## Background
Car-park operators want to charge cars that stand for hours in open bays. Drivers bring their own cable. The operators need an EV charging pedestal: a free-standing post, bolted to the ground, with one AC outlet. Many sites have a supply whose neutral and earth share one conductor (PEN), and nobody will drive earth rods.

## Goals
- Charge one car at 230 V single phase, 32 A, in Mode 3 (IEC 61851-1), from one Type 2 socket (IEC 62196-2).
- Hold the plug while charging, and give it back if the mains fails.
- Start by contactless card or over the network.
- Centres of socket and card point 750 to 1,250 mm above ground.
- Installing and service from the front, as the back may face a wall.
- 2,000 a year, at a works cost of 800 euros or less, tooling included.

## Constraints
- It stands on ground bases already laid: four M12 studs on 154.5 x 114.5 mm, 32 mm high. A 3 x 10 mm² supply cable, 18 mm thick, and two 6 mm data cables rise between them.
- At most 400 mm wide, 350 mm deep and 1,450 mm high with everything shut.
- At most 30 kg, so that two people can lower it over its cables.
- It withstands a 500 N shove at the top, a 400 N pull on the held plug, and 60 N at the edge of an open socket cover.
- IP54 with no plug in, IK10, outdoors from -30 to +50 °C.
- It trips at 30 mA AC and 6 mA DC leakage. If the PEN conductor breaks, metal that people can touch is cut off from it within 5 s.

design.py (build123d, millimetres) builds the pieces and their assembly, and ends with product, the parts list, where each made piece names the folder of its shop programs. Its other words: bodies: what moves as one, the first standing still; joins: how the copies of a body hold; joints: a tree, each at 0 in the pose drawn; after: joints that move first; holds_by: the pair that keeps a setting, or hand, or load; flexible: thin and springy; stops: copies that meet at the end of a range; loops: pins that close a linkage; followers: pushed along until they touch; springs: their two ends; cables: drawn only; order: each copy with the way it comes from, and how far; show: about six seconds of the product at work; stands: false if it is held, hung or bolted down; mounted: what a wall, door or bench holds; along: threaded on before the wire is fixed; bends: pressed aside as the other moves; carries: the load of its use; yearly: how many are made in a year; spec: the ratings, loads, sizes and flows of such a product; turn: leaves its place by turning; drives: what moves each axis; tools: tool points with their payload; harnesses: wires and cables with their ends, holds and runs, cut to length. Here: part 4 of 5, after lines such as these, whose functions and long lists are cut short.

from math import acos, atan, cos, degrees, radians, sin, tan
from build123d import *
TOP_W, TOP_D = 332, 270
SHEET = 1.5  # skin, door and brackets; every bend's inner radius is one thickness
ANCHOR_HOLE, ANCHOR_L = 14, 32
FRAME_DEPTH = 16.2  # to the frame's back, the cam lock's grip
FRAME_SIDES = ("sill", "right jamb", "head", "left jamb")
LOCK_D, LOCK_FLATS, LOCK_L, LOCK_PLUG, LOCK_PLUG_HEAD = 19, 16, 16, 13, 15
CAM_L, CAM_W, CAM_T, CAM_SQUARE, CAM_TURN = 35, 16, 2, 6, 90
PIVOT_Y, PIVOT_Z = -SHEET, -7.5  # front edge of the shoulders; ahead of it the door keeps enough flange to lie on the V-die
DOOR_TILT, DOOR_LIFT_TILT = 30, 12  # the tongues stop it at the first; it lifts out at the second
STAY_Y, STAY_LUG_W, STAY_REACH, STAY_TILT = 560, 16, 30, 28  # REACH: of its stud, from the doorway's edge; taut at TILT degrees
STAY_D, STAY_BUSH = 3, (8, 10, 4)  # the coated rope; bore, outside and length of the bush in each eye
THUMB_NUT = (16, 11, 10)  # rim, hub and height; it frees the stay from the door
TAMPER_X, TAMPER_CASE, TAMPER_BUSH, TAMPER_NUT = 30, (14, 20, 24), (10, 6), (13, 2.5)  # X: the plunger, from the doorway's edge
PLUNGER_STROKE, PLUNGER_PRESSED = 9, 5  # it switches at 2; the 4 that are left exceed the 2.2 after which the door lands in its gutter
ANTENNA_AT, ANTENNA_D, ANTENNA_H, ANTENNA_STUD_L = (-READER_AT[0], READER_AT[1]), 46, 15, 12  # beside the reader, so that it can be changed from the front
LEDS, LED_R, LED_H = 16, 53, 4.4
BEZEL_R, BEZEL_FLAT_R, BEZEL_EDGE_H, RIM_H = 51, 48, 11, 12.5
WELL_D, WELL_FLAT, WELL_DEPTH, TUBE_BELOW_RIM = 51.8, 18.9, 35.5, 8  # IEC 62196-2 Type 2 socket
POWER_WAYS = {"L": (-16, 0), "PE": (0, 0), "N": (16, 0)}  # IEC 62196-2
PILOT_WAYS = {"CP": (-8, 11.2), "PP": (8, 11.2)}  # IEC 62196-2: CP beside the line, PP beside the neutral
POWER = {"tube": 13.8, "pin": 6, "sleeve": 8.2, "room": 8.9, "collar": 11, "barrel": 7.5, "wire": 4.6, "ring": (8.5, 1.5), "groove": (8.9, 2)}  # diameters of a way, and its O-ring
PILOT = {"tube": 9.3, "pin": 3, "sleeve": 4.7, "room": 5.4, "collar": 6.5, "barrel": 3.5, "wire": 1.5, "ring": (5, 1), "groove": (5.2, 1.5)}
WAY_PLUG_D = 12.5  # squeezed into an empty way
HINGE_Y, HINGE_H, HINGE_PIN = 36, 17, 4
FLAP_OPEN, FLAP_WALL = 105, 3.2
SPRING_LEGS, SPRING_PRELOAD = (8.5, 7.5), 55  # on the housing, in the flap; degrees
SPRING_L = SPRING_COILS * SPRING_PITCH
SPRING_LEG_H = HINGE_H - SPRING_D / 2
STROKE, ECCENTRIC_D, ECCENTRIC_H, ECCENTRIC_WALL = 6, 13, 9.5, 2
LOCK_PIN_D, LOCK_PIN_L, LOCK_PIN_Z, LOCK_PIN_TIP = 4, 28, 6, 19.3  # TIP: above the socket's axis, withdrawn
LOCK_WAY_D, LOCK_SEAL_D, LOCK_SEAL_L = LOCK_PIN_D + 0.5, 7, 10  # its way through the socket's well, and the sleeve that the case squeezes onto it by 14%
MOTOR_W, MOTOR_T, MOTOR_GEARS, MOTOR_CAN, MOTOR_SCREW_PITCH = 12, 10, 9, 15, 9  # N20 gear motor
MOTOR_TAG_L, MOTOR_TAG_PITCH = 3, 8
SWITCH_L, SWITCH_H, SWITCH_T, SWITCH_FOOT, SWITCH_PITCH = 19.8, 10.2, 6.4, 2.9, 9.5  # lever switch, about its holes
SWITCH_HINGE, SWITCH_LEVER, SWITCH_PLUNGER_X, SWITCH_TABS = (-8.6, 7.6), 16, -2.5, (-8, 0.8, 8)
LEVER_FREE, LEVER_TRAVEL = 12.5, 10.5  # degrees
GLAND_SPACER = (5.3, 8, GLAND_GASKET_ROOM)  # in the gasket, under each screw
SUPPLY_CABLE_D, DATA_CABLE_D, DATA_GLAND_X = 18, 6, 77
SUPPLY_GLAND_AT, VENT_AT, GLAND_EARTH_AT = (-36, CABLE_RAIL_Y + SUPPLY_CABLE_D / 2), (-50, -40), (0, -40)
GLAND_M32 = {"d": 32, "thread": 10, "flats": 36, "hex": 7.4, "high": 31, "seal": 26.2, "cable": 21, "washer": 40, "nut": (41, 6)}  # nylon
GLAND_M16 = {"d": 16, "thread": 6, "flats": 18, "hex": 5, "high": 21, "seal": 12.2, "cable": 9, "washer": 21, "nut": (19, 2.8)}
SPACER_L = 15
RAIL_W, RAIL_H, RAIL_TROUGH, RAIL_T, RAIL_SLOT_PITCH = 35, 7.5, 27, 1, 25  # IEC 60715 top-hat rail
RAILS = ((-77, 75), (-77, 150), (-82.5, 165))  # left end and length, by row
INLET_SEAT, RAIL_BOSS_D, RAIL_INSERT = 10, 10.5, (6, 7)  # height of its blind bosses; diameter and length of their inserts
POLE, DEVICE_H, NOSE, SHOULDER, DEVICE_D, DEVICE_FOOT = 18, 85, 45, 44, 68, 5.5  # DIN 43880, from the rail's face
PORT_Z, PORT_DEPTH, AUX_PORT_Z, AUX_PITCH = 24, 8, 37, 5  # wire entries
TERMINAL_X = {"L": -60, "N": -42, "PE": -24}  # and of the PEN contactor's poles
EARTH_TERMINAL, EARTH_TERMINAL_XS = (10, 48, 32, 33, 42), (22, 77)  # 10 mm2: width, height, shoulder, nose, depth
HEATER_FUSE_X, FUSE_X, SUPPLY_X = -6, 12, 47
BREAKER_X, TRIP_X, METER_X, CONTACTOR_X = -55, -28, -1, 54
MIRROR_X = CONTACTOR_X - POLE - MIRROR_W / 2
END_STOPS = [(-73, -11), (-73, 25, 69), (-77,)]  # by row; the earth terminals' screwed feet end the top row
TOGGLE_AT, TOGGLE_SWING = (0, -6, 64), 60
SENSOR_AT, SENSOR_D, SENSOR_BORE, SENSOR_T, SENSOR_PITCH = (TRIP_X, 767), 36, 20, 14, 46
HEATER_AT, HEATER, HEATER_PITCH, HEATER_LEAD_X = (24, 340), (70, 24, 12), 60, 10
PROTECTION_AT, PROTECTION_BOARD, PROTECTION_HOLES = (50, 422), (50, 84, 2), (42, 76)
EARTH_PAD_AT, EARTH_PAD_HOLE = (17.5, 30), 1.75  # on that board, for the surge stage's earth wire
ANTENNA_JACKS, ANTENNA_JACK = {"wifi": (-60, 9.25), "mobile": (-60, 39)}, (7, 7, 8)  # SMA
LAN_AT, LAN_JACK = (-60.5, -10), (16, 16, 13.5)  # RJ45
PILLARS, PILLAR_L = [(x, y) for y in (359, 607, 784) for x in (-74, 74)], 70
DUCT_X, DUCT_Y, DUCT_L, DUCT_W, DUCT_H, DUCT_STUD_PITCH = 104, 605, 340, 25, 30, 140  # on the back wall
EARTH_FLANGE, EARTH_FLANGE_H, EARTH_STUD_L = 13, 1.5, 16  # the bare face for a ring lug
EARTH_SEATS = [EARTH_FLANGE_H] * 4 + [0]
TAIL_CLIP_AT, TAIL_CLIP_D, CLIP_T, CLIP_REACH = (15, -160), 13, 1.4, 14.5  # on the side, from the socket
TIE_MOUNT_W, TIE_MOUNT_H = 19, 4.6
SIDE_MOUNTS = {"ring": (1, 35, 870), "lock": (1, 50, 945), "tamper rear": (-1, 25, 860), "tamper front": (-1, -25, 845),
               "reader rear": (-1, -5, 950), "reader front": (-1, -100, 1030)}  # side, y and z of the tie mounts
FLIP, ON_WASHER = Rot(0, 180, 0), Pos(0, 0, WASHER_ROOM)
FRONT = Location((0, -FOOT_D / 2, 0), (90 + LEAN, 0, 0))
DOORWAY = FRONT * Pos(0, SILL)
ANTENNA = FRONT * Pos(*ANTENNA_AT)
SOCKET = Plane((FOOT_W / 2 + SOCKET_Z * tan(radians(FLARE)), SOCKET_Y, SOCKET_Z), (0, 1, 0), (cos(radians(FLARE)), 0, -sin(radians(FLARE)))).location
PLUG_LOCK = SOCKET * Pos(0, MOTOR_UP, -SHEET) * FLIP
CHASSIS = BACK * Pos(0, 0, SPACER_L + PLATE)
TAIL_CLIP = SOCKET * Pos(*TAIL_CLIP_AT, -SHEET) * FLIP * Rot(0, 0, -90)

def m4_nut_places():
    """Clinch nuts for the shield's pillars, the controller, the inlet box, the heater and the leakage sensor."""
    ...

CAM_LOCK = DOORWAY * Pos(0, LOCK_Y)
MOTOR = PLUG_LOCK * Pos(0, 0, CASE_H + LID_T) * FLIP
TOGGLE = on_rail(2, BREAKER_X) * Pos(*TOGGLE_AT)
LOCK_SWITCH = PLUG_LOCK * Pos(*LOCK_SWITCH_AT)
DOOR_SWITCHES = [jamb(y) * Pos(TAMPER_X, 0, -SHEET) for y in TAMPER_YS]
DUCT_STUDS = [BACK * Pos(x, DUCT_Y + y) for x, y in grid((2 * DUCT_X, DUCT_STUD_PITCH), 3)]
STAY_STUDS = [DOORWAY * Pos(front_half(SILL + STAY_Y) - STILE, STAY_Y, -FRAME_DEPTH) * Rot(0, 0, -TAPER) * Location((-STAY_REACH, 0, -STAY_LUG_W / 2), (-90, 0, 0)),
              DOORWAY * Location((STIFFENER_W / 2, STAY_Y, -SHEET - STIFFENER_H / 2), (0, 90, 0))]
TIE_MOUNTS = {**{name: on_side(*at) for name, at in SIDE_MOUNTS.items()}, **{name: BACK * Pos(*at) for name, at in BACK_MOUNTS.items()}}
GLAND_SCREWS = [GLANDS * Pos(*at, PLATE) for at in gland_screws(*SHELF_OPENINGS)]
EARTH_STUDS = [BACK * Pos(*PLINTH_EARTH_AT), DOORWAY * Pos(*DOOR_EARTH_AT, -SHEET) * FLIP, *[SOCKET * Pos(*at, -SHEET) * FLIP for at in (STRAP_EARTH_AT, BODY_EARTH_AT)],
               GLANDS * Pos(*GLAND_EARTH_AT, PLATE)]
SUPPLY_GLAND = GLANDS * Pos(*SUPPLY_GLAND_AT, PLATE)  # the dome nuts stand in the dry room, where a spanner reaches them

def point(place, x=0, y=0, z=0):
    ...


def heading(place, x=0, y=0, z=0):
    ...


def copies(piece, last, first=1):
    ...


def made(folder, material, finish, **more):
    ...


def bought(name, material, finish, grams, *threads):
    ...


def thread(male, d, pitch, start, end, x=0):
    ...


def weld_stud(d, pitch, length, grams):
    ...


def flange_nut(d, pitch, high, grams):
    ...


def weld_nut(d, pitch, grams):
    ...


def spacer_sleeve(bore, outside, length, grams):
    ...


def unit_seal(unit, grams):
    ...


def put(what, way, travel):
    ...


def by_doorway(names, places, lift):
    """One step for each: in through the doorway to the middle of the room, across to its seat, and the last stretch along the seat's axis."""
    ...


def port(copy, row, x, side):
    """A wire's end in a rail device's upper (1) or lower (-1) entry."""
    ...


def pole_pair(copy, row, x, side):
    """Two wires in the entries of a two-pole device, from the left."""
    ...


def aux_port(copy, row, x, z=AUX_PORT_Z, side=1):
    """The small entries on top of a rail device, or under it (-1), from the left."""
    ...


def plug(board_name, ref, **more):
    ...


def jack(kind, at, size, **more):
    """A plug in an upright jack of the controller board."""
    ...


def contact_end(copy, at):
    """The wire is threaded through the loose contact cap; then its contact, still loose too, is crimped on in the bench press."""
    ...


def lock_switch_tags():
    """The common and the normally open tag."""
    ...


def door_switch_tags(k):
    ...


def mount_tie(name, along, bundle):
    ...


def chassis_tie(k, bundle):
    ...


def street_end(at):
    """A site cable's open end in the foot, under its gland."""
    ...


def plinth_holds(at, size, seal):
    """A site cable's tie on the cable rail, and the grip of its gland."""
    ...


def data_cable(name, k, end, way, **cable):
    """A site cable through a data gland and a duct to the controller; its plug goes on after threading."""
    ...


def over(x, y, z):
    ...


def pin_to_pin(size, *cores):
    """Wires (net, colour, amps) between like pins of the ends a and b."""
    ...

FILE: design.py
def lead(name, after, start, end, via, wires, holds=None, **how):
    return {"name": name, "after": after, "ends": {"a": start, "b": end}, "holds": holds or {}, "runs": [{"via": ["a", *via, "b"], **how}], "wires": wires}


def earth_ring(k, out):
    stud = [*copies("Earth stud", 4), "Gland plate earth stud-1"][k - 1]
    return {"on": stud, "by": "ring M6", "at": point(EARTH_STUDS[k - 1], z=EARTH_SEATS[k - 1]), "out": out, "row": heading(EARTH_STUDS[k - 1], z=1)}


def led_by(x, y, lift=0):
    """A point over the chassis, at the height of the wire entries."""
    return point(CHASSIS, x, y, RAIL_H + PORT_Z + lift)


def power_wire(net, start, end, mm2=10):
    colour, amps = CORES[net.split()[0]]
    return [net, start, end, f"{mm2} mm2 flex {colour}", amps]


def single_wire(name, after, net, start, end, *way, mm2=10, dressed=True, **how):
    return {"name": name, "after": after, "ends": {"a": start, "b": end}, "runs": [{"via": ["a", *way, "b"], "dressed": dressed, **how}], "wires": [power_wire(net, "a.1", "b.1", mm2)]}


CORES = {"L": ("brown", 32), "N": ("blue", 32), "PE": ("green-yellow", 0)}
BREAKER_POLES = {"L": BREAKER_X - POLE / 2, "N": BREAKER_X + POLE / 2}
METER_POLES = {"L": METER_X + POLE / 2, "N": METER_X - POLE / 2}
CONTACTOR_POLES = {"L": CONTACTOR_X - POLE / 2, "N": CONTACTOR_X + POLE / 2}
METERED_LANES = {"L": 632, "N": 623}  # the loops under the top row
SENSOR_LANES = {"L": SENSOR_AT[1] + 4, "N": SENSOR_AT[1] - 4}
POWDER, BLACK, FASCIA, GREY = "#262626 paint", "#1e1e1e plastic", "#333333 plastic", "light grey plastic"
CAM_LOCK_UNIT = f"sealed radial pin cam lock {LOCK_D} x {LOCK_L}, cam {CAM_L}, 2 keys, keyed alike"
MOTOR_UNIT = "micro metal gear motor N20, 12 V, 60 rpm"
SWITCH_UNIT = "lever microswitch 20 x 10, changeover, gold contacts for 1 to 100 mA, 30 V, with solder tags"
DOOR_SWITCH_UNIT = f"plunger door switch, stroke {PLUNGER_STROKE}, bush M{TAMPER_BUSH[0]} x 0.75 with nut, 1 NO, gold contacts for 1 to 100 mA, 30 V"
BREAKER_UNIT = "residual current circuit breaker (RCBO) 2-pole C40 30 mA type A, 230 V, 6 kA, isolating, with 12 V DC shunt trip"
CONTACTOR_UNIT = "installation contactor 2-pole 40 A 230 V, coil 12 V DC 2 W"
ANTENNA_UNIT = "4G and 2.4 GHz puck antenna, M12 stud, IP67, with coax lead"
VENT_UNIT = "membrane breather vent M12 x 1.5, IP68"
SUPPLY_GLAND_UNIT = "nylon cable gland M32 x 1.5 with locknut, for 14 to 21 mm, IP68"
DATA_GLAND_UNIT = "nickel-plated cable gland M16 x 1.5 with locknut, for 5 to 9 mm, IP68"
DUCT_UNIT = f"slotted wiring duct {DUCT_W} x {DUCT_H} x {DUCT_L}, with cover"
ABOVE, BELOW, AHEAD, BEHIND, LEFT, RIGHT = [0, 0, 1], [0, 0, -1], [0, -1, 0], [0, 1, 0], [-1, 0, 0], [1, 0, 0]
FRONT_OUT, FRONT_IN, SIDE_OUT, SIDE_IN = heading(FRONT, z=1), heading(FRONT, z=-1), heading(SOCKET, z=1), heading(SOCKET, z=-1)
FRAME = [f"Door frame {side}-1" for side in FRAME_SIDES]
DOOR_PIVOT = point(DOORWAY, 0, PIVOT_Y, PIVOT_Z)
STAY_L = round(Vertex(*STAY_STUDS[1].position).rotate(Axis(DOOR_PIVOT, RIGHT), STAY_TILT).distance_to(STAY_STUDS[0].position))
TAMPERS = ("lower tamper switch", "upper tamper switch")
CONTACTS = {"L": "Power contact-1", "PE": "Earth contact-1", "N": "Power contact-2", "CP": "Pilot contact-1", "PP": "Pilot contact-2"}
CONTACT_RINGS = [*copies("Power contact O-ring", 3), *copies("Pilot contact O-ring", 2)]
CONTACTS_LOOSE = CONTACT_RINGS[-1]  # the step after which the five are crimped, outside housing and cap
CHASSIS_NUTS = [*copies("Chassis clinch nut", len(m4_nut_places())), *copies("Rail clinch nut", 2)]
BOXED_DEVICES = (("End stop-1", "Line terminal-1", "Neutral terminal-1", "Supply earth terminal-1", "End stop-2"),
                 ("End stop-3", "PEN contactor-1", "Fuse holder-2", "Fuse holder-1", "End stop-4", "Power supply-1", "End stop-5"))  # by row
RAIL_COPIES = ["Terminal DIN rail-1", "DIN rail-1", "Top DIN rail-1"]
CHASSIS_BUILT, CHASSIS_IN = "Controller lid screw-4", "Chassis nut-4"  # the steps after which it is wired, on the bench and in the body
ANCHORED, PLINTH_SHUT = "Anchor nut-4", f"Gland plate screw-{len(GLAND_SCREWS)}"  # the site's cables are tied after the first, and their glands tightened after the second
ACROSS, UPRIGHT = (1, 0), (0, 1)  # a bundle on its tie mount
MID_ROOM = (0, -45, 600)
DOWN_TO_SHELF = [[0, 0, 15], [0, -10, 0], [0, 0, 675], [0, -300, 0]]  # through the top of the doorway, where it is widest

product = {
    "name": "EV charging pedestal",
    "yearly": 2000,
    "pieces": {
        "Front shell": made("front_shell", "steel DC01", POWDER),
        "Rear shell": made("rear_shell", "steel DC01", POWDER),
        "Roof": made("roof", "steel DC01", POWDER),
        "Foot plate": made("foot_plate", "mild steel S235", POWDER),
        "Cable rail": made("cable_rail", "mild steel S235", POWDER),
        "Gland shelf": made("gland_shelf", "steel DC01", POWDER),
        "Door frame sill": made("door_frame_sill", "steel DC01", POWDER),
        "Door frame right jamb": made("door_frame_right_jamb", "steel DC01", POWDER),
        "Door frame head": made("door_frame_head", "steel DC01", POWDER),
        "Door frame left jamb": made("door_frame_left_jamb", "steel DC01", POWDER),
        "Hinge receiver": made("hinge_receiver", "stainless steel 304", POWDER),
        "Stay lug": made("stay_lug", "mild steel S235", POWDER),
        "Chassis stud": weld_stud(6, 1, 25, 4.6),
        "Bracket stud": weld_stud(4, 0.7, 10, 0.9),
        "Duct stud": weld_stud(4, 0.7, 10, 0.9),
        "Clip stud": weld_stud(4, 0.7, 10, 0.9),
        "Earth stud": bought(f"earthing weld stud M6 x {EARTH_STUD_L}, flange {EARTH_FLANGE}, copper plated", "mild steel S235", "copper plated steel", 4.3, thread(True, 6, 1, EARTH_FLANGE_H, EARTH_STUD_L)),
        "Anchor stud": bought("ground base stud M12, its end above ground", "mild steel S235", "zinc steel", 24, thread(True, 12, 1.75, 0, ANCHOR_L)),
        "Anchor washer": {"bought": "ISO7089 M12"},
        "Anchor nut": {"bought": "ISO7040 M12"},
        "Instruction label": made("instruction_label", "PET", FASCIA),
        "Scan label": made("scan_label", "PET", FASCIA),
        "Antenna": bought(ANTENNA_UNIT, "ASA", BLACK, 55, thread(True, 12, 1, 0, -ANTENNA_STUD_L)),
        "Antenna seal": unit_seal(ANTENNA_UNIT, 1.7),
        "Antenna nut": bought(ANTENNA_UNIT, "brass", "nickel-plated", 4, thread(False, 12, 1, 0, 4)),

        "Door": made("door", "steel DC01", POWDER),
        "Door tab": made("door_tab", "stainless steel 304", POWDER),
        "Door stiffener": made("door_stiffener", "steel DC01", POWDER),
        "Stay stud": weld_stud(6, 1, 12, 2.4),
        "Stay bush": spacer_sleeve(*STAY_BUSH, 0.9),
        "Stay eye": bought(f"coated stainless wire rope lanyard {STAY_D} mm, 2 kN, with two eyes {STAY_L} apart", "stainless steel 304", BLACK, 1.2),
        "Stay nut": flange_nut(6, 1, 6, 3.8),
        "Stay thumb nut": bought(f"knurled thumb nut M6, {THUMB_NUT[0]} across, brass, with locking patch", "brass", "nickel-plated", 9, thread(False, 6, 1, 0, THUMB_NUT[2])),
        "Door gasket": made("door_gasket", "foam", "black rubber"),  # soft closed-cell EPDM, 30 kPa when squeezed, as all four gaskets
        "Cam lock barrel": bought(CAM_LOCK_UNIT, "zinc die-cast", "chrome", 20.8, thread(True, LOCK_D, 1, 0, -LOCK_L)),
        "Cam lock seal": unit_seal(CAM_LOCK_UNIT, 0.15),
        "Cam lock plug": bought(CAM_LOCK_UNIT, "zinc die-cast", "chrome", 16, thread(False, 4, 0.7, -FRAME_DEPTH - CAM_T + 0.2, 8 - FRAME_DEPTH)),
        "Cam lock O-ring": unit_seal(CAM_LOCK_UNIT, 0.08),
        "Cam lock cam": bought(CAM_LOCK_UNIT, "steel", "zinc steel", 9.5),
        "Cam lock nut": bought(CAM_LOCK_UNIT, "steel", "zinc steel", 3.2, thread(False, LOCK_D, 1, 0, 3)),
        "Cam screw": {"bought": "ISO7045 M4x8"},  # with thread lock
        "Switch bracket": made("switch_bracket", "galvanised steel DX51D", "zinc steel"),
        "Bracket nut": flange_nut(4, 0.7, 4.6, 1.4),
        "Microswitch": bought(SWITCH_UNIT, "pbt", BLACK, 1.6),
        "Microswitch lever": bought(SWITCH_UNIT, "stainless steel 301", "stainless steel", 0.15),
        "Door switch": bought(DOOR_SWITCH_UNIT, "pbt", BLACK, 7, thread(True, TAMPER_BUSH[0], 0.75, 0, TAMPER_BUSH[1])),
        "Door switch plunger": bought(DOOR_SWITCH_UNIT, "acetal (POM)", "white plastic", 0.9),
        "Door switch nut": bought(DOOR_SWITCH_UNIT, "brass", "nickel-plated", 1.4, thread(False, TAMPER_BUSH[0], 0.75, 0, TAMPER_NUT[1])),

        "Reader cover": made("reader_cover", "PC", FASCIA),
        "Reader gasket": made("reader_gasket", "foam", "black rubber"),
        "Reader board": made("reader_board", "FR4", "green plastic"),
        "Reader board screw": {"bought": "TAPPING 2.2x6.5"},
        "Reader screw": {"bought": "ISO7380 M4x8", "material": "stainless steel 304", "finish": "blackened steel"},
        "Reader weld nut": weld_nut(4, 0.7, 1.6),

        "Socket gasket": made("socket_gasket", "foam", "black rubber"),
        "Ring board": made("ring_board", "FR4", BLACK),
        "Ring LED": bought("addressable RGB LED 5050 with dome lens, WS2812B, 5 V, 20 mA a colour", "epoxy", "#35e045 plastic", 0.15),
        "Light lens": made("light_lens", "PC", "clear"),
        "Socket housing": made("socket_housing", "PA6-GF30 V0", BLACK),
        "Socket screw": {"bought": "TAPPING 4x12"},
        "Earth contact": made("earth_contact", "phosphor bronze", "silver"),  # all five sleeves get a film of contact grease
        "Power contact": made("power_contact", "phosphor bronze", "silver"),
        "Pilot contact": made("pilot_contact", "phosphor bronze", "silver"),
        "Power contact O-ring": {"bought": "ORING {}x{}".format(*POWER["ring"]), "material": "silicone"},
        "Pilot contact O-ring": {"bought": "ORING {}x{}".format(*PILOT["ring"]), "material": "silicone"},
        "Way plug": bought(f"silicone cavity plug for connectors, {WAY_PLUG_D} across", "silicone", "black rubber", 1.6),
        "Contact cap": made("contact_cap", "PA6-GF30 V0", BLACK),
        "Contact cap screw": {"bought": "TAPPING 2.9x9.5"},
        "Flap": made("flap", "PC", BLACK),
        "Flap seal": made("flap_seal", "silicone", "black rubber"),
        "Flap pin": made("flap_pin", "stainless steel 303", "stainless steel"),
        "Flap spring": made("flap_spring", "stainless spring steel 301", "stainless steel"),
        "Lock case": made("lock_case", "PA6-GF30 V0", BLACK),
        "Lock yoke": made("lock_yoke", "acetal (POM)", "white plastic"),
        "Lock pin": made("lock_pin", "stainless steel 17-4PH", "stainless steel"),
        "Lock pin seal": bought(f"silicone tube {LOCK_PIN_D} x {LOCK_SEAL_D}, {LOCK_SEAL_L} long", "silicone", "black rubber", 0.3),  # greased
        "Lock eccentric": made("lock_eccentric", "PA6-GF30", "#c0281e plastic"),
        "Lock lid": made("lock_lid", "PA6-GF30 V0", BLACK),
        "Lock motor": bought(MOTOR_UNIT, "steel", "zinc steel", 8.5, *[thread(False, 1.6, 0.35, 0, -1.5, side * MOTOR_SCREW_PITCH / 2) for side in (-1, 1)]),
        "Lock motor shaft": bought(MOTOR_UNIT, "steel", "steel", 1.5),
        "Motor screw": {"bought": "ISO7045 M1.6x3"},  # with thread lock; the gearbox takes no more than 1.5 of it
        "Lock lid screw": {"bought": "TAPPING 2.2x9.5"},

        "Gland gasket": made("gland_gasket", "foam", "black rubber"),
        "Gland plate": made("gland_plate", "galvanised steel DX51D", "zinc steel"),
        "Data gland plate": made("data_gland_plate", "galvanised steel DX51D", "zinc steel"),
        "Shelf weld nut": weld_nut(5, 0.8, 1.8),
        "Gland plate spacer": spacer_sleeve(*GLAND_SPACER, 0.45),
        "Gland plate screw": {"bought": "ISO4017 M5x12"},  # for a ratchet, under the switchgear
        "Supply gland": bought(SUPPLY_GLAND_UNIT, "PA6", GREY, 17.5, thread(True, 32, 1.5, 0, -GLAND_M32["thread"])),
        "Supply gland seal": unit_seal(SUPPLY_GLAND_UNIT, 3.4),
        "Supply gland washer": unit_seal(SUPPLY_GLAND_UNIT, 0.5),
        "Supply gland locknut": bought(SUPPLY_GLAND_UNIT, "PA6", GREY, 4.2, thread(False, 32, 1.5, 0, GLAND_M32["nut"][1])),
        "Data gland": bought(DATA_GLAND_UNIT, "brass", "nickel-plated", 24.8, thread(True, 16, 1.5, 0, -GLAND_M16["thread"])),
        "Data gland seal": unit_seal(DATA_GLAND_UNIT, 0.7),
        "Data gland washer": unit_seal(DATA_GLAND_UNIT, 0.15),
        "Data gland locknut": bought(DATA_GLAND_UNIT, "brass", "nickel-plated", 2, thread(False, 16, 1.5, 0, GLAND_M16["nut"][1])),
        "Breather vent": bought(VENT_UNIT, "PA6", GREY, 3, thread(True, 12, 1.5, 0, -8)),
        "Breather vent washer": unit_seal(VENT_UNIT, 0.15),
        "Breather vent nut": bought(VENT_UNIT, "PA6", GREY, 0.7, thread(False, 12, 1.5, 0, 4)),
        "Gland plate earth stud": {"bought": f"STUD M6x{EARTH_STUD_L}"},
        "Earth nut": flange_nut(6, 1, 6, 3.8),

        "Chassis spacer": spacer_sleeve(8, 14, SPACER_L, 12),
        "Chassis plate": made("chassis_plate", "galvanised steel DX51D", "zinc steel"),
        "Chassis nut": flange_nut(6, 1, 6, 3.8),
        "Chassis clinch nut": {"bought": "CLINCH M4"},
        "Rail clinch nut": {"bought": "CLINCH M5"},
        "Inlet box": made("inlet_box", "PC-ABS V0", "dark grey plastic"),
        "Inlet box screw": {"bought": "ISO7045 M4x8"},
        "Rail insert": {"bought": f"INSERT M5x{RAIL_INSERT[1]}"},
        **{name: bought(f"DIN rail 35 x 7.5, slotted, {length} long", "steel", "zinc steel", round(0.34 * length)) for name, (_, length) in zip(("Terminal DIN rail", "DIN rail", "Top DIN rail"), RAILS)},
        "Rail screw": {"bought": "ISO7045 M5x8"},
        "End stop": bought("screw end clamp for DIN rail, 8 wide", "PA6", "grey plastic", 12),
        "Line terminal": bought("rail terminal 150 A, for 10 to 50 mm2, with tap", "PA6-GF30 V0", "grey plastic", 75),
        "Neutral terminal": bought("rail terminal 150 A, for 10 to 50 mm2, with tap, blue", "PA6-GF30 V0", "#2a62b8 plastic", 75),
        "Supply earth terminal": bought("rail terminal 150 A, for 10 to 50 mm2, with tap, green-yellow, insulated from the rail", "PA6-GF30 V0", "#8fb52a plastic", 75),
        "Earth terminal": bought("rail earth terminal 10 mm2, for 0.5 to 10 mm2 in ferrules, with a screwed foot that bonds it to the rail", "PA6-GF30 V0", "#8fb52a plastic", 29),
        "PEN contactor": bought("installation contactor 3-pole 63 A 400 V, normally open, isolating, earth pole early make and late break, twin outlet clamps, coil 12 V DC 5 W", "PA6-GF30 V0", GREY, 390),
        "Breaker": bought(BREAKER_UNIT, "PA6-GF30 V0", GREY, 210),
        "Breaker toggle": bought(BREAKER_UNIT, "PA6-GF30 V0", BLACK, 4),
        "Shunt trip": bought(BREAKER_UNIT, "PA6-GF30 V0", GREY, 110),
        "Fuse holder": bought("rail fuse holder with fuse 10 x 38, 2 A gG, 500 V", "PA6-GF30 V0", GREY, 62),
        "Power supply": bought("rail power supply 230 V to 12 V 2 A 24 W, class II, wide range 85 to 528 V", "PC-ABS V0", "dark grey plastic", 140),  # a broken PEN conductor can bring 440 V
        "Energy meter": bought("energy meter 1-phase 230 V 100 A, class 1, RS-485", "PC-ABS V0", GREY, 170),
        "Contactor": bought(CONTACTOR_UNIT, "PA6-GF30 V0", GREY, 230),
        "Mirror contact": bought("auxiliary mirror contact for the installation contactor, 1 NC, 12 to 230 V", "PA6-GF30 V0", GREY, 35),
        "Leakage sensor": bought("residual current sensor 6 mA DC, window 20, 12 V, with leads", "PBT-GF30 V0", BLACK, 45),
        "Sensor screw": {"bought": "ISO7045 M4x8"},
        "Panel heater": bought("self-limiting PTC panel heater 230 V 8 W with thermostat and thermal fuse", "aluminium", "aluminium", 45),  # double insulated; live only while the chassis is earthed
        "Heater screw": {"bought": "ISO7045 M4x8"},
        "Protection board": made("protection_board", "FR4", "green plastic"),
        "Protection board screw": {"bought": "TAPPING 2.9x8"},
        "Controller base": made("controller_base", "PC-ABS V0", "dark grey plastic"),
        "Controller base screw": {"bought": "ISO7045 M4x8"},
        "Controller board": made("controller_board", "FR4", "green plastic"),
        "Controller board screw": {"bought": "TAPPING 2.9x8"},
        "Controller lid": made("controller_lid", "PC-ABS V0", "dark grey plastic"),
        "Controller lid screw": {"bought": "TAPPING 2.9x9.5"},
        "Shield pillar": bought(f"male-female hexagon standoff M4 x {PILLAR_L} + 8, 7 across flats, brass", "brass", "nickel-plated", 24.5, thread(True, 4, 0.7, 0, -8), thread(False, 4, 0.7, PILLAR_L, PILLAR_L - 10)),
        "Touch shield": made("touch_shield", "PC V0", "clear"),
        "Warning label": made("warning_label", "PET", "#f2c200 plastic"),
        "Shield screw": {"bought": "ISO7045 M4x8"},
        "Wiring duct": bought(DUCT_UNIT, "PVC", "grey plastic", 45),
        "Duct cover": bought(DUCT_UNIT, "PVC", "grey plastic", 20),
        "Duct nut": flange_nut(4, 0.7, 4.6, 1.4),
        "Cable clip": {**bought(f"nylon P-clip {TAIL_CLIP_D} mm, 12 wide, black", "pa6", BLACK, 1.4), "flexible": True},
        "Clip nut": flange_nut(4, 0.7, 4.6, 1.4),
        "Tie mount": bought(f"self-adhesive cable tie mount {TIE_MOUNT_W} x {TIE_MOUNT_W}, nylon", "PA6", "white plastic", 0.8),
    },
    "bodies": {
        "pedestal": ["Front shell-1"],
        "door": ["Door-1", "Door tab-1", "Door stiffener-1", "Door gasket-1", "Cam lock barrel-1", "Cam lock seal-1", "Cam lock nut-1", "Earth stud-2", "Earth nut-2",
                 "Stay stud-2", "Stay bush-2", "Stay eye-2", "Stay thumb nut-1"],
        "cam": ["Cam lock plug-1", "Cam lock O-ring-1", "Cam lock cam-1", "Cam screw-1"],
        "flap": ["Flap-1", "Flap seal-1"],
        "eccentric": ["Lock motor shaft-1", "Lock eccentric-1"],
        "yoke": ["Lock yoke-1", "Lock pin-1"],
        "toggle": ["Breaker toggle-1"],
        "lock switch lever": ["Microswitch lever-1"],
        **{f"{name} plunger": [f"Door switch plunger-{k}"] for k, name in enumerate(TAMPERS, 1)},
    },
    "joins": [
        ["Rear shell-1", "Front shell-1", "weld"],  # TIG butt seams, dressed flush
        *[[plate, shell, "weld"] for plate in ("Roof-1", "Foot plate-1", "Gland shelf-1") for shell in ("Front shell-1", "Rear shell-1")],  # TIG, all round
        *[[member, FRAME[k - 1], "weld"] for k, member in enumerate(FRAME)],  # TIG along the mitres, dressed level on the lip
        *[[member, "Front shell-1", "weld"] for member in FRAME], *[["Gland shelf-1", member, "weld"] for member in FRAME if "head" not in member],  # TIG seal welds
        ["Hinge receiver-1", "Door frame sill-1", "weld"], ["Door tab-1", "Door-1", "weld"], ["Cable rail-1", "Front shell-1", "weld"],  # TIG fillets; 309L filler on the stainless pieces
        ["Stay lug-1", "Door frame right jamb-1", "weld"], ["Stay lug-1", "Front shell-1", "weld"],
        ["Door stiffener-1", "Door-1", "weld"],  # spot welds, dressed on the face
        *[[stud, "Rear shell-1", "weld"] for stud in [*copies("Chassis stud", 4), *copies("Duct stud", 6), "Earth stud-1"]],  # capacitor discharge, as all studs
        *[[stud, "Door frame left jamb-1", "weld"] for stud in copies("Bracket stud", 4)],
        ["Stay stud-1", "Stay lug-1", "weld"], ["Stay stud-2", "Door stiffener-1", "weld"],
        ["Clip stud-1", "Front shell-1", "weld"], ["Earth stud-2", "Door-1", "weld"], *[[stud, "Front shell-1", "weld"] for stud in copies("Earth stud", 4, 3)],
        *[[nut, "Front shell-1", "weld"] for nut in copies("Reader weld nut", 2)],  # projection welds, as on the shelf
        *[[nut, "Gland shelf-1", "weld"] for nut in copies("Shelf weld nut", len(GLAND_SCREWS))],
        *[[nut, "Chassis plate-1", "press"] for nut in CHASSIS_NUTS],
        *[[insert, "Inlet box-1", "press"] for insert in copies("Rail insert", 4)],  # set hot
        ["Gland plate earth stud-1", "Gland plate-1", "press"],
        ["Door gasket-1", "Door-1", "glue"], ["Gland gasket-1", "Gland shelf-1", "glue"], ["Instruction label-1", "Front shell-1", "glue"], ["Scan label-1", "Front shell-1", "glue"], ["Warning label-1", "Touch shield-1", "glue"],
        *[[f"Tie mount-{k}", "Front shell-1" if name in SIDE_MOUNTS else "Rear shell-1", "glue"] for k, name in enumerate(TIE_MOUNTS, 1)],
        *[[led, "Ring board-1", "solder"] for led in copies("Ring LED", LEDS)],
        ["Flap pin-1", "Socket housing-1", "press"], ["Flap seal-1", "Flap-1", "press"],  # by its knurl; into its groove
        ["Lock yoke-1", "Lock pin-1", "overmould"],
        *[[f"End stop-{k}", rail, "clamp"] for k, rail in enumerate((rail for rail, xs in zip(RAIL_COPIES, END_STOPS) for _ in xs), 1)],
        *[[device, rail, "snap"] for rail, row in zip(RAIL_COPIES, BOXED_DEVICES) for device in row],  # each clips on by its sprung foot; an end stop is then screwed tight
    ],
    "joints": [
        {"name": "door", "type": "hinge", "on": "pedestal", "moves": "door", "at": DOOR_PIVOT, "axis": RIGHT, "range": [0, DOOR_TILT], "after": {"cam lock": CAM_TURN},
         "holds_by": ["Cam lock cam-1", "Door frame head-1"]},  # it rocks on its tab, and once the stay is undone it lifts out and stands on the ground, still on its earth strap
        {"name": "cam lock", "type": "hinge", "on": "door", "moves": "cam", "at": point(CAM_LOCK), "axis": FRONT_IN, "range": [0, CAM_TURN], "holds_by": ["Cam lock plug-1", "Cam lock barrel-1"]},
        {"name": "flap", "type": "hinge", "on": "pedestal", "moves": "flap", "at": point(SOCKET, 0, HINGE_Y, HINGE_H), "axis": AHEAD, "range": [0, FLAP_OPEN]},
        {"name": "lock motor", "type": "hinge", "on": "pedestal", "moves": "eccentric", "at": point(MOTOR), "axis": SIDE_IN, "range": [0, 180]},  # ends on the side of the yoke's window
        {"name": "lock pin", "type": "slide", "on": "pedestal", "moves": "yoke", "at": point(PLUG_LOCK, 0, 0, LOCK_PIN_Z), "axis": heading(SOCKET, y=-1), "range": [0, STROKE]},  # from dead centre to dead centre
        {"name": "breaker", "type": "hinge", "on": "pedestal", "moves": "toggle", "at": point(TOGGLE), "axis": RIGHT, "range": [0, TOGGLE_SWING], "holds_by": ["Breaker toggle-1", "Breaker-1"]},
        {"name": "lock switch", "type": "hinge", "on": "pedestal", "moves": "lock switch lever", "at": point(LOCK_SWITCH, *SWITCH_HINGE, SWITCH_T / 2), "axis": SIDE_OUT, "range": [0, LEVER_TRAVEL]},
        *[{"name": name, "type": "slide", "on": "pedestal", "moves": f"{name} plunger", "at": point(place), "axis": FRONT_IN, "range": [-PLUNGER_PRESSED, PLUNGER_STROKE - PLUNGER_PRESSED]}
          for name, place in zip(TAMPERS, DOOR_SWITCHES)],
    ],
    "stops": [
        {"joint": "door", "at": 0, "between": ["Door gasket-1", "Door frame head-1"]},
        {"joint": "door", "at": DOOR_TILT, "between": ["Door tab-1", "Hinge receiver-1"]},  # the stay is taut two degrees sooner, and takes the load
        {"joint": "flap", "at": FLAP_OPEN, "between": ["Flap-1", "Socket housing-1"]},
    ],
    "loops": [{"between": ["yoke", "eccentric"], "type": "slot", "at": point(PLUG_LOCK, 0, STROKE / 2, LOCK_PIN_Z), "axis": SIDE_IN, "along": BEHIND}],
    "followers": [{"joint": "lock switch", "between": ["Microswitch lever-1", "Lock yoke-1"], "toward": -1},
                  *[{"joint": name, "between": [f"Door switch plunger-{k}", "Door-1"], "toward": -1} for k, name in enumerate(TAMPERS, 1)]],
    "bends": [["Flap seal-1", "Socket housing-1"]],
    "springs": [{"copy": "Flap spring-1", "from": ["pedestal", point(SOCKET, SPRING_L / 2, HINGE_Y + SPRING_LEGS[0], SPRING_LEG_H)],
                 "to": ["flap", point(SOCKET, -SPRING_L / 2, HINGE_Y - SPRING_LEGS[1], SPRING_LEG_H)]}],
    "drives": [{"joint": "lock motor", "by": ["Lock motor-1", "Lock motor shaft-1"], "rated": 0.045, "peak": 0.075, "speed": 360, "brake": False}],  # the peak at the bridge's limit of 0.1 A
    "tools": [{"on": "Socket housing-1", "at": point(SOCKET, 0, -WELL_D / 2, RIM_H), "payload_kg": 3}],  # plug and charging cable
    "carries": [{"on": ["Socket housing-1"], "newtons": 100, "way": SIDE_IN}],  # pushing the plug in
    # Supplies: 230 V 50 Hz 32 A from the street, by the supply cable to three insulated terminals and on to the PEN contactor;
    #   230 V 2 A from the terminals' taps through the first fuse, for protection board and power supply, which so work with contactor or breaker open;
    #   only these stay live with the PEN contactor open, and they are double insulated: sheathed cable in a nylon gland, sleeved cores, inlet box;
    #   230 V 2 A from the PEN contactor's second outlet clamps through the second fuse, for the heater;
    #   12 V 2 A from the power supply, for the controller board and all that it works; trimmed to 12.0 V behind the board's inlet diode;
    #   11.3 V from the controller board's reserve of 0.17 F, for lock motor and shunt trip, which therefore also work when the 12 V fails.
    # Charging path, 10 mm2: terminals, PEN contactor, breaker, leakage sensor, meter, contactor, socket.
    # Earth: the supply's passes the PEN contactor's third pole, and no other contact. Socket, chassis, body and door lie behind it, and stay earthed with the breaker off.
    # PEN contactor coil 12 V, 5 W to close and 3 W held, chassis loom: the protection board holds it only within 207 to 253 V; without 12 V it falls open.
    # Shunt trip 12 V, 2 A for 20 ms, chassis loom: fired only by the controller's hardware, on a welded contactor. The reserve is full before the PEN contactor closes.
    # Lock motor 12 V, limited to 0.1 A: bridge on the controller board, lock loom. Lock switch: controller input, lock loom.
    # Pilot contacts CP and PP: controller's pilot circuit, pilot lead. Its 0 V is wired to the socket's earth, with no contact between.
    # Ring board 5 V 0.5 A, at limited brightness: controller output, ring lead.
    # Contactor coil 12 V 2 W: controller output, chassis loom.
    # Mirror contact: controller input that shows a welded pole, chassis loom.
    # Leakage sensor 12 V and meter RS-485: controller inputs, sensor lead and meter bus. Reader board 5 V: reader lead. Antenna: its two coax leads.
    # Tamper switches, in series: controller input that drops the contactor, tamper loom. Heater 230 V 8 W: own thermostat, heater lead.
    # Ethernet and the load clamp on the site's main: controller inputs, by the two site cables that come up beside the supply.
    "harnesses": [
        {"name": "Supply cable", "after": ANCHORED,
         "ends": {"street": street_end(SUPPLY_GLAND_AT), "crutch": {"by": "strip", "at": point(SUPPLY_GLAND, z=GLAND_M32["high"] + 12), "along": ABOVE},
                  **{net: {**port(f"{name} terminal-1", 0, TERMINAL_X[net], -1), "by": "screw", "after": PLINTH_SHUT} for net, name in zip(CORES, ("Line", "Neutral", "Supply earth"))}},
         "holds": plinth_holds(SUPPLY_GLAND_AT, GLAND_M32, "Supply gland seal-1"),
         "runs": [["street", 119, "rail", 171, "gland", 22, "crutch"], *[{"via": ["crutch", length, net], "cover": "sleeve"} for net, length in zip(CORES, (78, 74, 84))]],
         "cables": [{"kind": "3x10 cable", "d": SUPPLY_CABLE_D, "from": "street", "to": "crutch", "cores": [[net, str(k), str(k), *CORES[net]] for k, net in enumerate(CORES, 1)]}],
         "wires": [[net, f"crutch.{k}", f"{net}.1", f"10 mm2 {CORES[net][0]}", CORES[net][1]] for k, net in enumerate(CORES, 1)]},
        *[single_wire(f"{name} feed", "End stop-6", net, port(f"{name} terminal-1", 0, TERMINAL_X[net], 1), port("PEN contactor-1", 1, TERMINAL_X[net], -1), 48, cover="sleeve")
          for net, name in zip(CORES, ("Line", "Neutral", "Supply earth"))],
        *[single_wire(f"Breaker feed {net}", "End stop-6", f"{net} monitored", port("PEN contactor-1", 1, TERMINAL_X[net], 1), port("Breaker-1", 2, x, -1), 92) for net, x in BREAKER_POLES.items()],
        *[single_wire(f"Meter feed {net}", "Sensor screw-2", f"{net} protected", port("Breaker-1", 2, BREAKER_POLES[net], 1), port("Energy meter-1", 2, METER_POLES[net], 1),
                      length, led_by(BREAKER_POLES[net], SENSOR_LANES[net]), led_by(METER_POLES[net], SENSOR_LANES[net])) for net, length in (("L", 130), ("N", 78))],
        *[single_wire(f"Contactor feed {net}", "End stop-6", f"{net} metered", port("Energy meter-1", 2, METER_POLES[net], -1), port("Contactor-1", 2, CONTACTOR_POLES[net], -1),
                      length, led_by(METER_POLES[net], METERED_LANES[net]), led_by(CONTACTOR_POLES[net], METERED_LANES[net])) for net, length in (("L", 69), ("N", 123))],
        {"name": "Socket tails", "after": CONTACTS_LOOSE,
         "ends": {**{net: {**port("Contactor-1", 2, x, 1), "after": CHASSIS_IN} for net, x in CONTACTOR_POLES.items()},
                  "PE": {**port("Earth terminal-1", 2, EARTH_TERMINAL_XS[0], 1), "after": CHASSIS_IN},
                  **{f"socket {net}": contact_end(CONTACTS[net], at) for net, at in POWER_WAYS.items()}},
         "holds": {"clip": {"by": "Cable clip-1", "at": point(TAIL_CLIP, z=TAIL_CLIP_D / 2 + CLIP_T), "along": heading(TAIL_CLIP, y=1), "after": "Clip nut-1"},
                   "fork": {"at": led_by(92, 762), "along": RIGHT}, "fan": {"at": point(SOCKET, 0, -75, -78), "along": ABOVE}},
         "runs": [*[[net, length, "fork"] for net, length in zip(CORES, (62, 44, 105))], {"via": ["fork", 82, "clip", 160, point(SOCKET, -32, -145, -40), "fan"], "cover": "ties"},
                  *[["fan", 98, f"socket {net}"] for net in CORES]],
         "wires": [power_wire(f"{net} switched", f"{net}.1", f"socket {net}.1") for net in CORES]},
        single_wire("Chassis earth link", "End stop-6", "PE switched", port("PEN contactor-1", 1, TERMINAL_X["PE"], 1), port("Earth terminal-1", 2, EARTH_TERMINAL_XS[0], -1),
                    133, led_by(TERMINAL_X["PE"], 607, INLET_SEAT), led_by(EARTH_TERMINAL_XS[0], 638, INLET_SEAT)),
        single_wire("Body earth strap", "Clip nut-1", "PE switched", port("Earth terminal-2", 2, EARTH_TERMINAL_XS[1], -1), earth_ring(4, heading(SOCKET, y=1)), 130, dressed=False),
        single_wire("Gland plate earth strap", PLINTH_SHUT, "PE switched", earth_ring(1, LEFT), earth_ring(5, BEHIND), 150, mm2=6, dressed=False),
        single_wire("Door earth strap", "Clip nut-1", "PE switched", earth_ring(3, heading(SOCKET, y=-1)), earth_ring(2, heading(FRONT, y=-1)), 380, mm2=6, dressed=False),

        lead("Fuse link", CHASSIS_BUILT, aux_port("Line terminal-1", 0, TERMINAL_X["L"]), port("Fuse holder-1", 1, FUSE_X, -1),
             [110, over(TERMINAL_X["L"], 464, 54.5), over(-20, 464, 54), over(FUSE_X, 464, 41.5)], pin_to_pin("2.5 mm2 flex", ("L", "brown", 0.25)), dressed=True),
        {"name": "Auxiliary feed", "after": CHASSIS_BUILT,
         "ends": {"board": plug("Protection", "J1", keyed="white housing"), "fuse": port("Fuse holder-1", 1, FUSE_X, 1), "tap": aux_port("Neutral terminal-1", 0, TERMINAL_X["N"])},
         "runs": [{"via": ["board", 190, over(48, 449, 52), over(27, 468, 58), over(25, 490, 58), over(25, 578, 58), over(18, 586, 50), over(FUSE_X, 578, 42), "fuse"], "dressed": True},
                  {"via": ["board", 124, over(54, 446, 56), over(10, 458, 56), over(TERMINAL_X["N"], 458, 54.5), "tap"], "dressed": True}],
         "wires": [["L_FUSED", "fuse.1", "board.1", "1 mm2 flex brown", 0.25], ["N", "tap.1", "board.2", "1 mm2 flex blue", 0.25]]},
        lead("Surge earth lead", CHASSIS_BUILT, plug("Protection", "J3"), aux_port("Supply earth terminal-1", 0, TERMINAL_X["PE"]),
             [145, over(PROTECTION_AT[0] + EARTH_PAD_AT[0], PROTECTION_AT[1] + EARTH_PAD_AT[1], 40), over(62, 436, 50), over(35, 436, 50), over(-2, 454, 52), over(TERMINAL_X["PE"], 454, 54.5)],
             pin_to_pin("1 mm2 flex", ("PE", "green-yellow", 0)), dressed=True),
        lead("Power supply feed", CHASSIS_BUILT, plug("Protection", "J2", keyed="black housing"), pole_pair("Power supply-1", 1, SUPPLY_X, -1),
             [48, over(53, 457, 54), over(50, 468, 56), over(SUPPLY_X, 474, 44)], pin_to_pin("1 mm2 flex", ("L_FUSED", "brown", 0.25), ("N", "blue", 0.25)), dressed=True),
        lead("Heater fuse link", CHASSIS_BUILT, aux_port("PEN contactor-1", 1, TERMINAL_X["L"]), port("Fuse holder-2", 1, HEATER_FUSE_X, 1),
             [97, over(TERMINAL_X["L"], 591, 54.5), over(-32, 591, 54), over(HEATER_FUSE_X, 591, 41.5)], pin_to_pin("2.5 mm2 flex", ("L monitored", "brown", 0.04)), dressed=True),
        {"name": "Heater lead", "after": CHASSIS_BUILT,
         "ends": {"heater": {"on": "Panel heater-1", "by": "lead", "at": over(HEATER_LEAD_X, HEATER_AT[1] + HEATER[1] / 2, 5), "out": ABOVE, "row": RIGHT, "pitch": 2.5},
                  "fuse": port("Fuse holder-2", 1, HEATER_FUSE_X, -1), "tap": aux_port("PEN contactor-1", 1, TERMINAL_X["N"])},
         "holds": {"fork": {"at": over(HEATER_LEAD_X, 440, 16), "along": ABOVE}},
         "runs": [{"via": ["heater", 89, over(HEATER_LEAD_X, 372, 9), "fork"], "dressed": True, "cover": "sleeve"},
                  {"via": ["fork", 57, over(HEATER_FUSE_X, 470, 39), "fuse"], "dressed": True},
                  {"via": ["fork", 242, over(25, 472, 42), over(25, 495, 52), over(25, 570, 52), over(26, 591, 58), over(0, 588, 62), over(-38, 581, 59), "tap"], "dressed": True}],
         "wires": [["L heater", "fuse.1", "heater.1", "0.5 mm2 silicone brown", 0.04], ["N monitored", "tap.1", "heater.2", "0.5 mm2 silicone blue", 0.04]]},
        {"name": "Chassis loom", "after": CHASSIS_IN,
         "ends": {"controller": plug("Controller", "J1"), "protection": plug("Protection", "J4"), "supply": pole_pair("Power supply-1", 1, SUPPLY_X, 1),
                  "earth": port("Earth terminal-2", 2, EARTH_TERMINAL_XS[1], 1), "trip": aux_port("Shunt trip-1", 2, TRIP_X), "coil": aux_port("Contactor-1", 2, CONTACTOR_X),
                  "pen": aux_port("PEN contactor-1", 1, TERMINAL_X["PE"], side=-1),
                  "mirror": {**aux_port("Mirror contact-1", 2, MIRROR_X, (PORT_Z + AUX_PORT_Z) / 2), "row": AHEAD, "pitch": AUX_PORT_Z - PORT_Z}},
         "holds": {"duct": {"at": over(DUCT_X, 650, 3), "along": ABOVE}, "tie": chassis_tie(0, 4.4)},
         "runs": [{"via": ["controller", 232, over(72, 830, 46), over(100, 815, 20), over(DUCT_X, 785, 3), "duct"], "in": "Wiring duct-2"},
                  {"via": ["duct", 305, over(DUCT_X + 4, 620, 3), over(DUCT_X, 425, 3), over(100, 402, 24), over(84, 399, 43), "protection"], "in": "Wiring duct-2"},
                  ["duct", 60, over(92, 625, 3), "tie"],
                  {"via": ["tie", 95, over(50, 620, 6), over(SUPPLY_X, 612, 24), over(SUPPLY_X, 602, 41), "supply"], "dressed": True},
                  {"via": ["protection", 160, over(64, 399, 48), over(25, 412, 62), over(-5, 455, 64), over(-22, 470, 62), "pen"], "dressed": True, "cover": "sleeve"},
                  {"via": ["controller", 158, over(54, 826, 53), over(0, 786, 61), over(TRIP_X, 754, 56), "trip"], "dressed": True},
                  {"via": ["controller", 136, over(62, 822, 48), over(64, 778, 48), over(EARTH_TERMINAL_XS[1], 745, 42), "earth"], "dressed": True},
                  {"via": ["controller", 109, over(59, 824, 48), over(CONTACTOR_X, 775, 48), "coil"], "dressed": True},
                  {"via": ["controller", 117, over(57, 825, 50), over(MIRROR_X + 2, 770, 46), "mirror"], "dressed": True}],
         "wires": [["+12V_IN", "supply.1", "controller.1", "0.75 mm2 flex red", 2], ["GND", "supply.2", "controller.7", "0.75 mm2 flex black", 2],
                   ["GND", "earth.1", "controller.9", "0.75 mm2 flex pink", 0.02],
                   ["+12V", "controller.2", "protection.1", "AWG22 red", 0.42], ["GND", "controller.8", "protection.2", "AWG22 black", 0.42], ["MAINS_FAULT", "controller.3", "protection.5", "AWG22 yellow", 0.01],
                   ["+12V_HELD", "protection.3", "pen.1", "AWG22 red", 0.4], ["PEN_COIL", "protection.4", "pen.2", "AWG22 violet", 0.4],
                   ["+12V", "controller.10", "coil.1", "AWG22 red", 0.17], ["MAIN_COIL", "controller.4", "coil.2", "AWG22 violet", 0.17],
                   ["POLES_SHUT", "controller.5", "mirror.1", "AWG22 white", 0.01], ["GND", "controller.11", "mirror.2", "AWG22 black", 0.01],
                   ["+12V_RESERVE", "controller.12", "trip.1", "AWG22 orange", 0.1], ["TRIP_COIL", "controller.6", "trip.2", "AWG22 grey", 0.1]]},
        lead("Meter bus", CHASSIS_BUILT, plug("Controller", "J9"), aux_port("Energy meter-1", 2, METER_X), [134, over(-57, 822, 44), over(-12, 792, 50), over(METER_X, 760, 46)],
             pin_to_pin("AWG22", ("RS485_A", "white", 0.03), ("RS485_B", "grey", 0.03), ("GND", "black", 0.01)), dressed=True, cover="twisted"),
        lead("Leakage sensor lead", CHASSIS_BUILT, plug("Controller", "J2"),
             {"on": "Leakage sensor-1", "by": "lead", "at": over(SENSOR_AT[0] + SENSOR_T / 2, SENSOR_AT[1], 6), "out": RIGHT, "row": ABOVE, "pitch": 2},
             [144, over(56, 849, 43), over(44, 830, 42), over(40, 800, 38), over(34, 782, 10), "tie", 27],
             pin_to_pin("AWG26", ("+12V", "red", 0.04), ("GND", "black", 0.04), ("LEAK_FAULT", "yellow", 0.01), ("LEAK_TEST", "white", 0.01)), {"tie": chassis_tie(1, 3.4)}, dressed=True),
        {"name": "Pilot lead", "after": CONTACTS_LOOSE,
         "ends": {"controller": plug("Controller", "J4", after=CHASSIS_IN), **{net: contact_end(CONTACTS[net], at) for net, at in PILOT_WAYS.items()}},
         "holds": {"fan": {"at": point(SOCKET, 22, 20, -88), "along": BEHIND}},
         "runs": [{"via": ["controller", 100, "fan"], "cover": "sleeve"}, ["fan", 56, "CP"], ["fan", 48, "PP"]],
         "wires": [["PP", "controller.1", "PP.1", "0.75 mm2 flex 600 V white", 0.01], ["CP", "controller.2", "CP.1", "0.75 mm2 flex 600 V red", 0.02]]},
        lead("Ring lead", CHASSIS_IN, plug("Controller", "J5"), plug("Ring", "J1"), [105, "tie", 72],
             pin_to_pin("AWG24", ("+5V", "red", 0.5), ("RING", "green", 0.01), ("GND", "black", 0.5)), {"tie": mount_tie("ring", ACROSS, 4)}, cover="sleeve"),
        {"name": "Lock loom", "after": "@plug lock",
         "ends": {"controller": plug("Controller", "J6", after=CHASSIS_IN), "switch": lock_switch_tags(),
                  "motor": {"on": "Lock motor-1", "by": "solder", "at": point(MOTOR, z=-MOTOR_GEARS - MOTOR_CAN - MOTOR_TAG_L), "out": SIDE_IN, "row": BEHIND, "pitch": MOTOR_TAG_PITCH}},
         "holds": {"tie": mount_tie("lock", ACROSS, 3.6)},
         "runs": [["controller", 118, "tie"], ["tie", 58, "switch"], ["tie", 108, "motor"]],
         "wires": [["GND", "controller.1", "switch.1", "AWG24 black", 0.01], ["LOCK_SWITCH", "controller.2", "switch.2", "AWG24 yellow", 0.01],
                   ["MOTOR_A", "controller.3", "motor.1", "AWG24 red", 0.2], ["MOTOR_B", "controller.4", "motor.2", "AWG24 white", 0.2]]},
        lead("Reader lead", CHASSIS_IN, plug("Controller", "J7"), plug("Reader", "J1"), [140, "rear", 140, "front", 140],
             pin_to_pin("AWG24", ("+5V", "red", 0.15), ("SCL", "yellow", 0.01), ("GND", "black", 0.15), ("SDA", "white", 0.01)),
             {"rear": mount_tie("reader rear", ACROSS, 4.6), "front": mount_tie("reader front", UPRIGHT, 4.6)}, cover="sleeve"),
        {"name": "Tamper loom", "after": "Bracket nut-4",
         "ends": {"controller": plug("Controller", "J8"), "lower": door_switch_tags(1), "upper": door_switch_tags(2)},
         "holds": {name: {**mount_tie(name, ACROSS, 2.6), "after": "Bracket nut-4"} for name in ("tamper rear", "tamper front")},
         "runs": [["controller", 110, "tamper rear", 55, "tamper front", 105, "upper"], ["tamper front", 105, "lower"]],
         "wires": [["DOOR_OPEN", "controller.1", "upper.1", "AWG24 yellow", 0.01], ["DOOR_LINK", "upper.2", "lower.1", "AWG24 white", 0.01], ["GND", "lower.2", "controller.2", "AWG24 black", 0.01]]},
        {"name": "Antenna leads", "after": CHASSIS_IN,
         "ends": {"antenna": {"on": "Antenna-1", "by": "lead", "at": point(ANTENNA, z=-ANTENNA_STUD_L), "out": FRONT_IN, "row": RIGHT, "pitch": 3},
                  **{name: jack("SMA", ANTENNA_JACKS[name], ANTENNA_JACK, exit=way, keyed="coloured sleeves") for name, way in (("wifi", [-0.6, 0, 0.8]), ("mobile", ABOVE))}},
         "holds": {name: mount_tie(f"antenna {name}", UPRIGHT, 5.6) for name in ("upper", "lower")},
         "runs": [["antenna", 290, "upper", 76, "lower"], ["lower", 105, "mobile"], ["lower", 140, "wifi"]],
         "cables": [{"kind": "coax RG174", "d": 2.8, "from": "antenna", "to": end, "amps": 0.1} for end in ("wifi", "mobile")]},
        data_cable("network", 1, jack("RJ45", LAN_AT, LAN_JACK), [523, over(-DUCT_X, 455, 0), over(-DUCT_X, 778, 0), over(-DUCT_X, 822, 76)], kind="Cat6", amps=0.1),
        data_cable("load clamp", 2, plug("Controller", "J3"), [526, over(DUCT_X + 6, 455, -3), over(DUCT_X + 6, 778, -3), over(DUCT_X + 8, 828, 65)], kind="2x0.5 screened cable",
                   cores=[["CLAMP", "1", "1", "white", 0.05], ["HALF", "2", "2", "black", 0.05]]),
    ],
    "cables": [{"d": STAY_D, "finish": BLACK, "through": [
        ["pedestal", point(STAY_STUDS[0], -STAY_BUSH[1] / 2 - STAY_D, 0, STAY_BUSH[2] / 2), heading(FRONT, -0.8, -0.6)],
        ["door", point(STAY_STUDS[1], 0, -STAY_BUSH[1] / 2 - STAY_D, STAY_BUSH[2] / 2), heading(FRONT, y=1)]]}],
    "stands": False,
    "mounted": ["Foot plate-1", *copies("Anchor stud", 4)],
    "order": [
        {"group": "frame", "steps": [
            {"put": FRAME[:1]},
            *[put(member, FRONT_IN, 30) for member in FRAME[1:]],
            put("Hinge receiver-1", heading(FRONT, y=-1), 30),
            put(copies("Bracket stud", 4), FRONT_IN, 20)]},
        {"group": "shelf", "steps": [{"put": ["Gland shelf-1"]}, put(copies("Shelf weld nut", len(GLAND_SCREWS)), BELOW, 10)]},
        {"group": "back", "steps": [{"put": ["Rear shell-1"]}, put([*copies("Chassis stud", 4), *copies("Duct stud", 6), "Earth stud-1"], AHEAD, 50)]},
        {"put": ["Front shell-1"]},
        put(copies("Reader weld nut", 2), FRONT_IN, 300),
        put(["Clip stud-1", *copies("Earth stud", 4, 3)], SIDE_IN, 30),
        put("@frame", FRONT_IN, 300),
        {"group": "stay lug", "steps": [{"put": ["Stay lug-1"]}, put("Stay stud-1", heading(STAY_STUDS[0], z=1), 20)]},
        put("@stay lug", FRONT_IN, 300),
        put("@shelf", BEHIND, 300),
        put(["Foot plate-1", "Cable rail-1"], BEHIND, 300),
        put("@back", BEHIND, 100),
        put("Roof-1", ABOVE, 100),  # the body is now dressed and coated

        put("Instruction label-1", FRONT_OUT, 20),
        put("Scan label-1", SIDE_OUT, 20),
        {"put": ["Gland gasket-1"], "path": DOWN_TO_SHELF},
        *by_doorway(copies("Gland plate spacer", len(GLAND_SCREWS)), GLAND_SCREWS, 30),  # they stay in the gasket's holes
        *[{"put": [f"Wiring duct-{k}"], "path": [[0, -50, 0], [-side * DUCT_X, 0, 0], [0, -300, 0]]} for k, side in ((1, -1), (2, 1))],
        *by_doorway(copies("Duct nut", 6), DUCT_STUDS, 50),
        *by_doorway(copies("Tie mount", len(TIE_MOUNTS)), TIE_MOUNTS.values(), 60),
        put(["Antenna-1", "Antenna seal-1"], FRONT_OUT, 30),
        *by_doorway(["Antenna nut-1"], [ANTENNA * Pos(0, 0, -SHEET) * FLIP], 30),

        {"group": "reader", "steps": [
            {"put": ["Reader cover-1"]},
            put("Reader gasket-1", FRONT_IN, 20),
            put("Reader board-1", FRONT_IN, 20),
            put(copies("Reader board screw", 4), FRONT_IN, 20)]},
        put("@reader", FRONT_OUT, 40),
        put(copies("Reader screw", 2), FRONT_OUT, 20),

        {"group": "flap", "steps": [{"put": ["Flap-1"]}, put("Flap seal-1", SIDE_IN, 20), put("Flap spring-1", heading(SOCKET, y=1), 20)]},
        {"group": "ring", "steps": [{"put": ["Ring board-1"]}, put(copies("Ring LED", LEDS), SIDE_OUT, 10)]},  # soldered with the board's other parts
        {"group": "wired contacts", "steps": [{"put": list(CONTACTS.values())}, put(CONTACT_RINGS, SIDE_IN, 25)]},  # the wires go through the loose cap; each contact is crimped on and pull tested
        {"group": "socket", "steps": [
            {"put": ["Socket housing-1"]},
            put("@wired contacts", SIDE_IN, 50),
            put(copies("Way plug", 2), SIDE_IN, 20),
            put("Contact cap-1", SIDE_IN, 30),  # slid down the five wires, over the finished crimps
            put(copies("Contact cap screw", 3), SIDE_IN, 30),
            put("@flap", SIDE_OUT, 30),
            put("Flap pin-1", AHEAD, 70),
            put("Light lens-1", SIDE_IN, 70),
            put("@ring", SIDE_IN, 70),
            put("Socket gasket-1", SIDE_IN, 70)]},
        {"group": "yoke", "steps": [{"put": ["Lock pin-1"]}, put("Lock yoke-1", heading(SOCKET, y=1), 20)]},  # in the mould
        {"group": "lock drive", "steps": [
            {"put": ["Lock lid-1"]},
            put(["Lock motor-1", "Lock motor shaft-1"], SIDE_IN, 40),
            put(copies("Motor screw", 2), SIDE_OUT, 20),
            put("Lock eccentric-1", SIDE_OUT, 20)]},
        {"group": "plug lock", "steps": [
            {"put": ["Lock case-1"]},
            put("@yoke", SIDE_IN, 20),
            put(["Microswitch-1", "Microswitch lever-1"], SIDE_IN, 20),
            put("@lock drive", SIDE_IN, 20),
            put("Lock pin seal-1", heading(SOCKET, y=-1), 20),
            put(copies("Lock lid screw", 2), SIDE_IN, 40)]},
        put("@socket", SIDE_OUT, 80),
        put(copies("Socket screw", 2), SIDE_IN, 70),
        {"put": ["@plug lock"], "path": [heading(SOCKET, y=20), heading(SOCKET, z=-130), [0, 0, -200], [0, -TOP_D, 0]]},
        put(copies("Socket screw", 4, 3), SIDE_IN, 70),
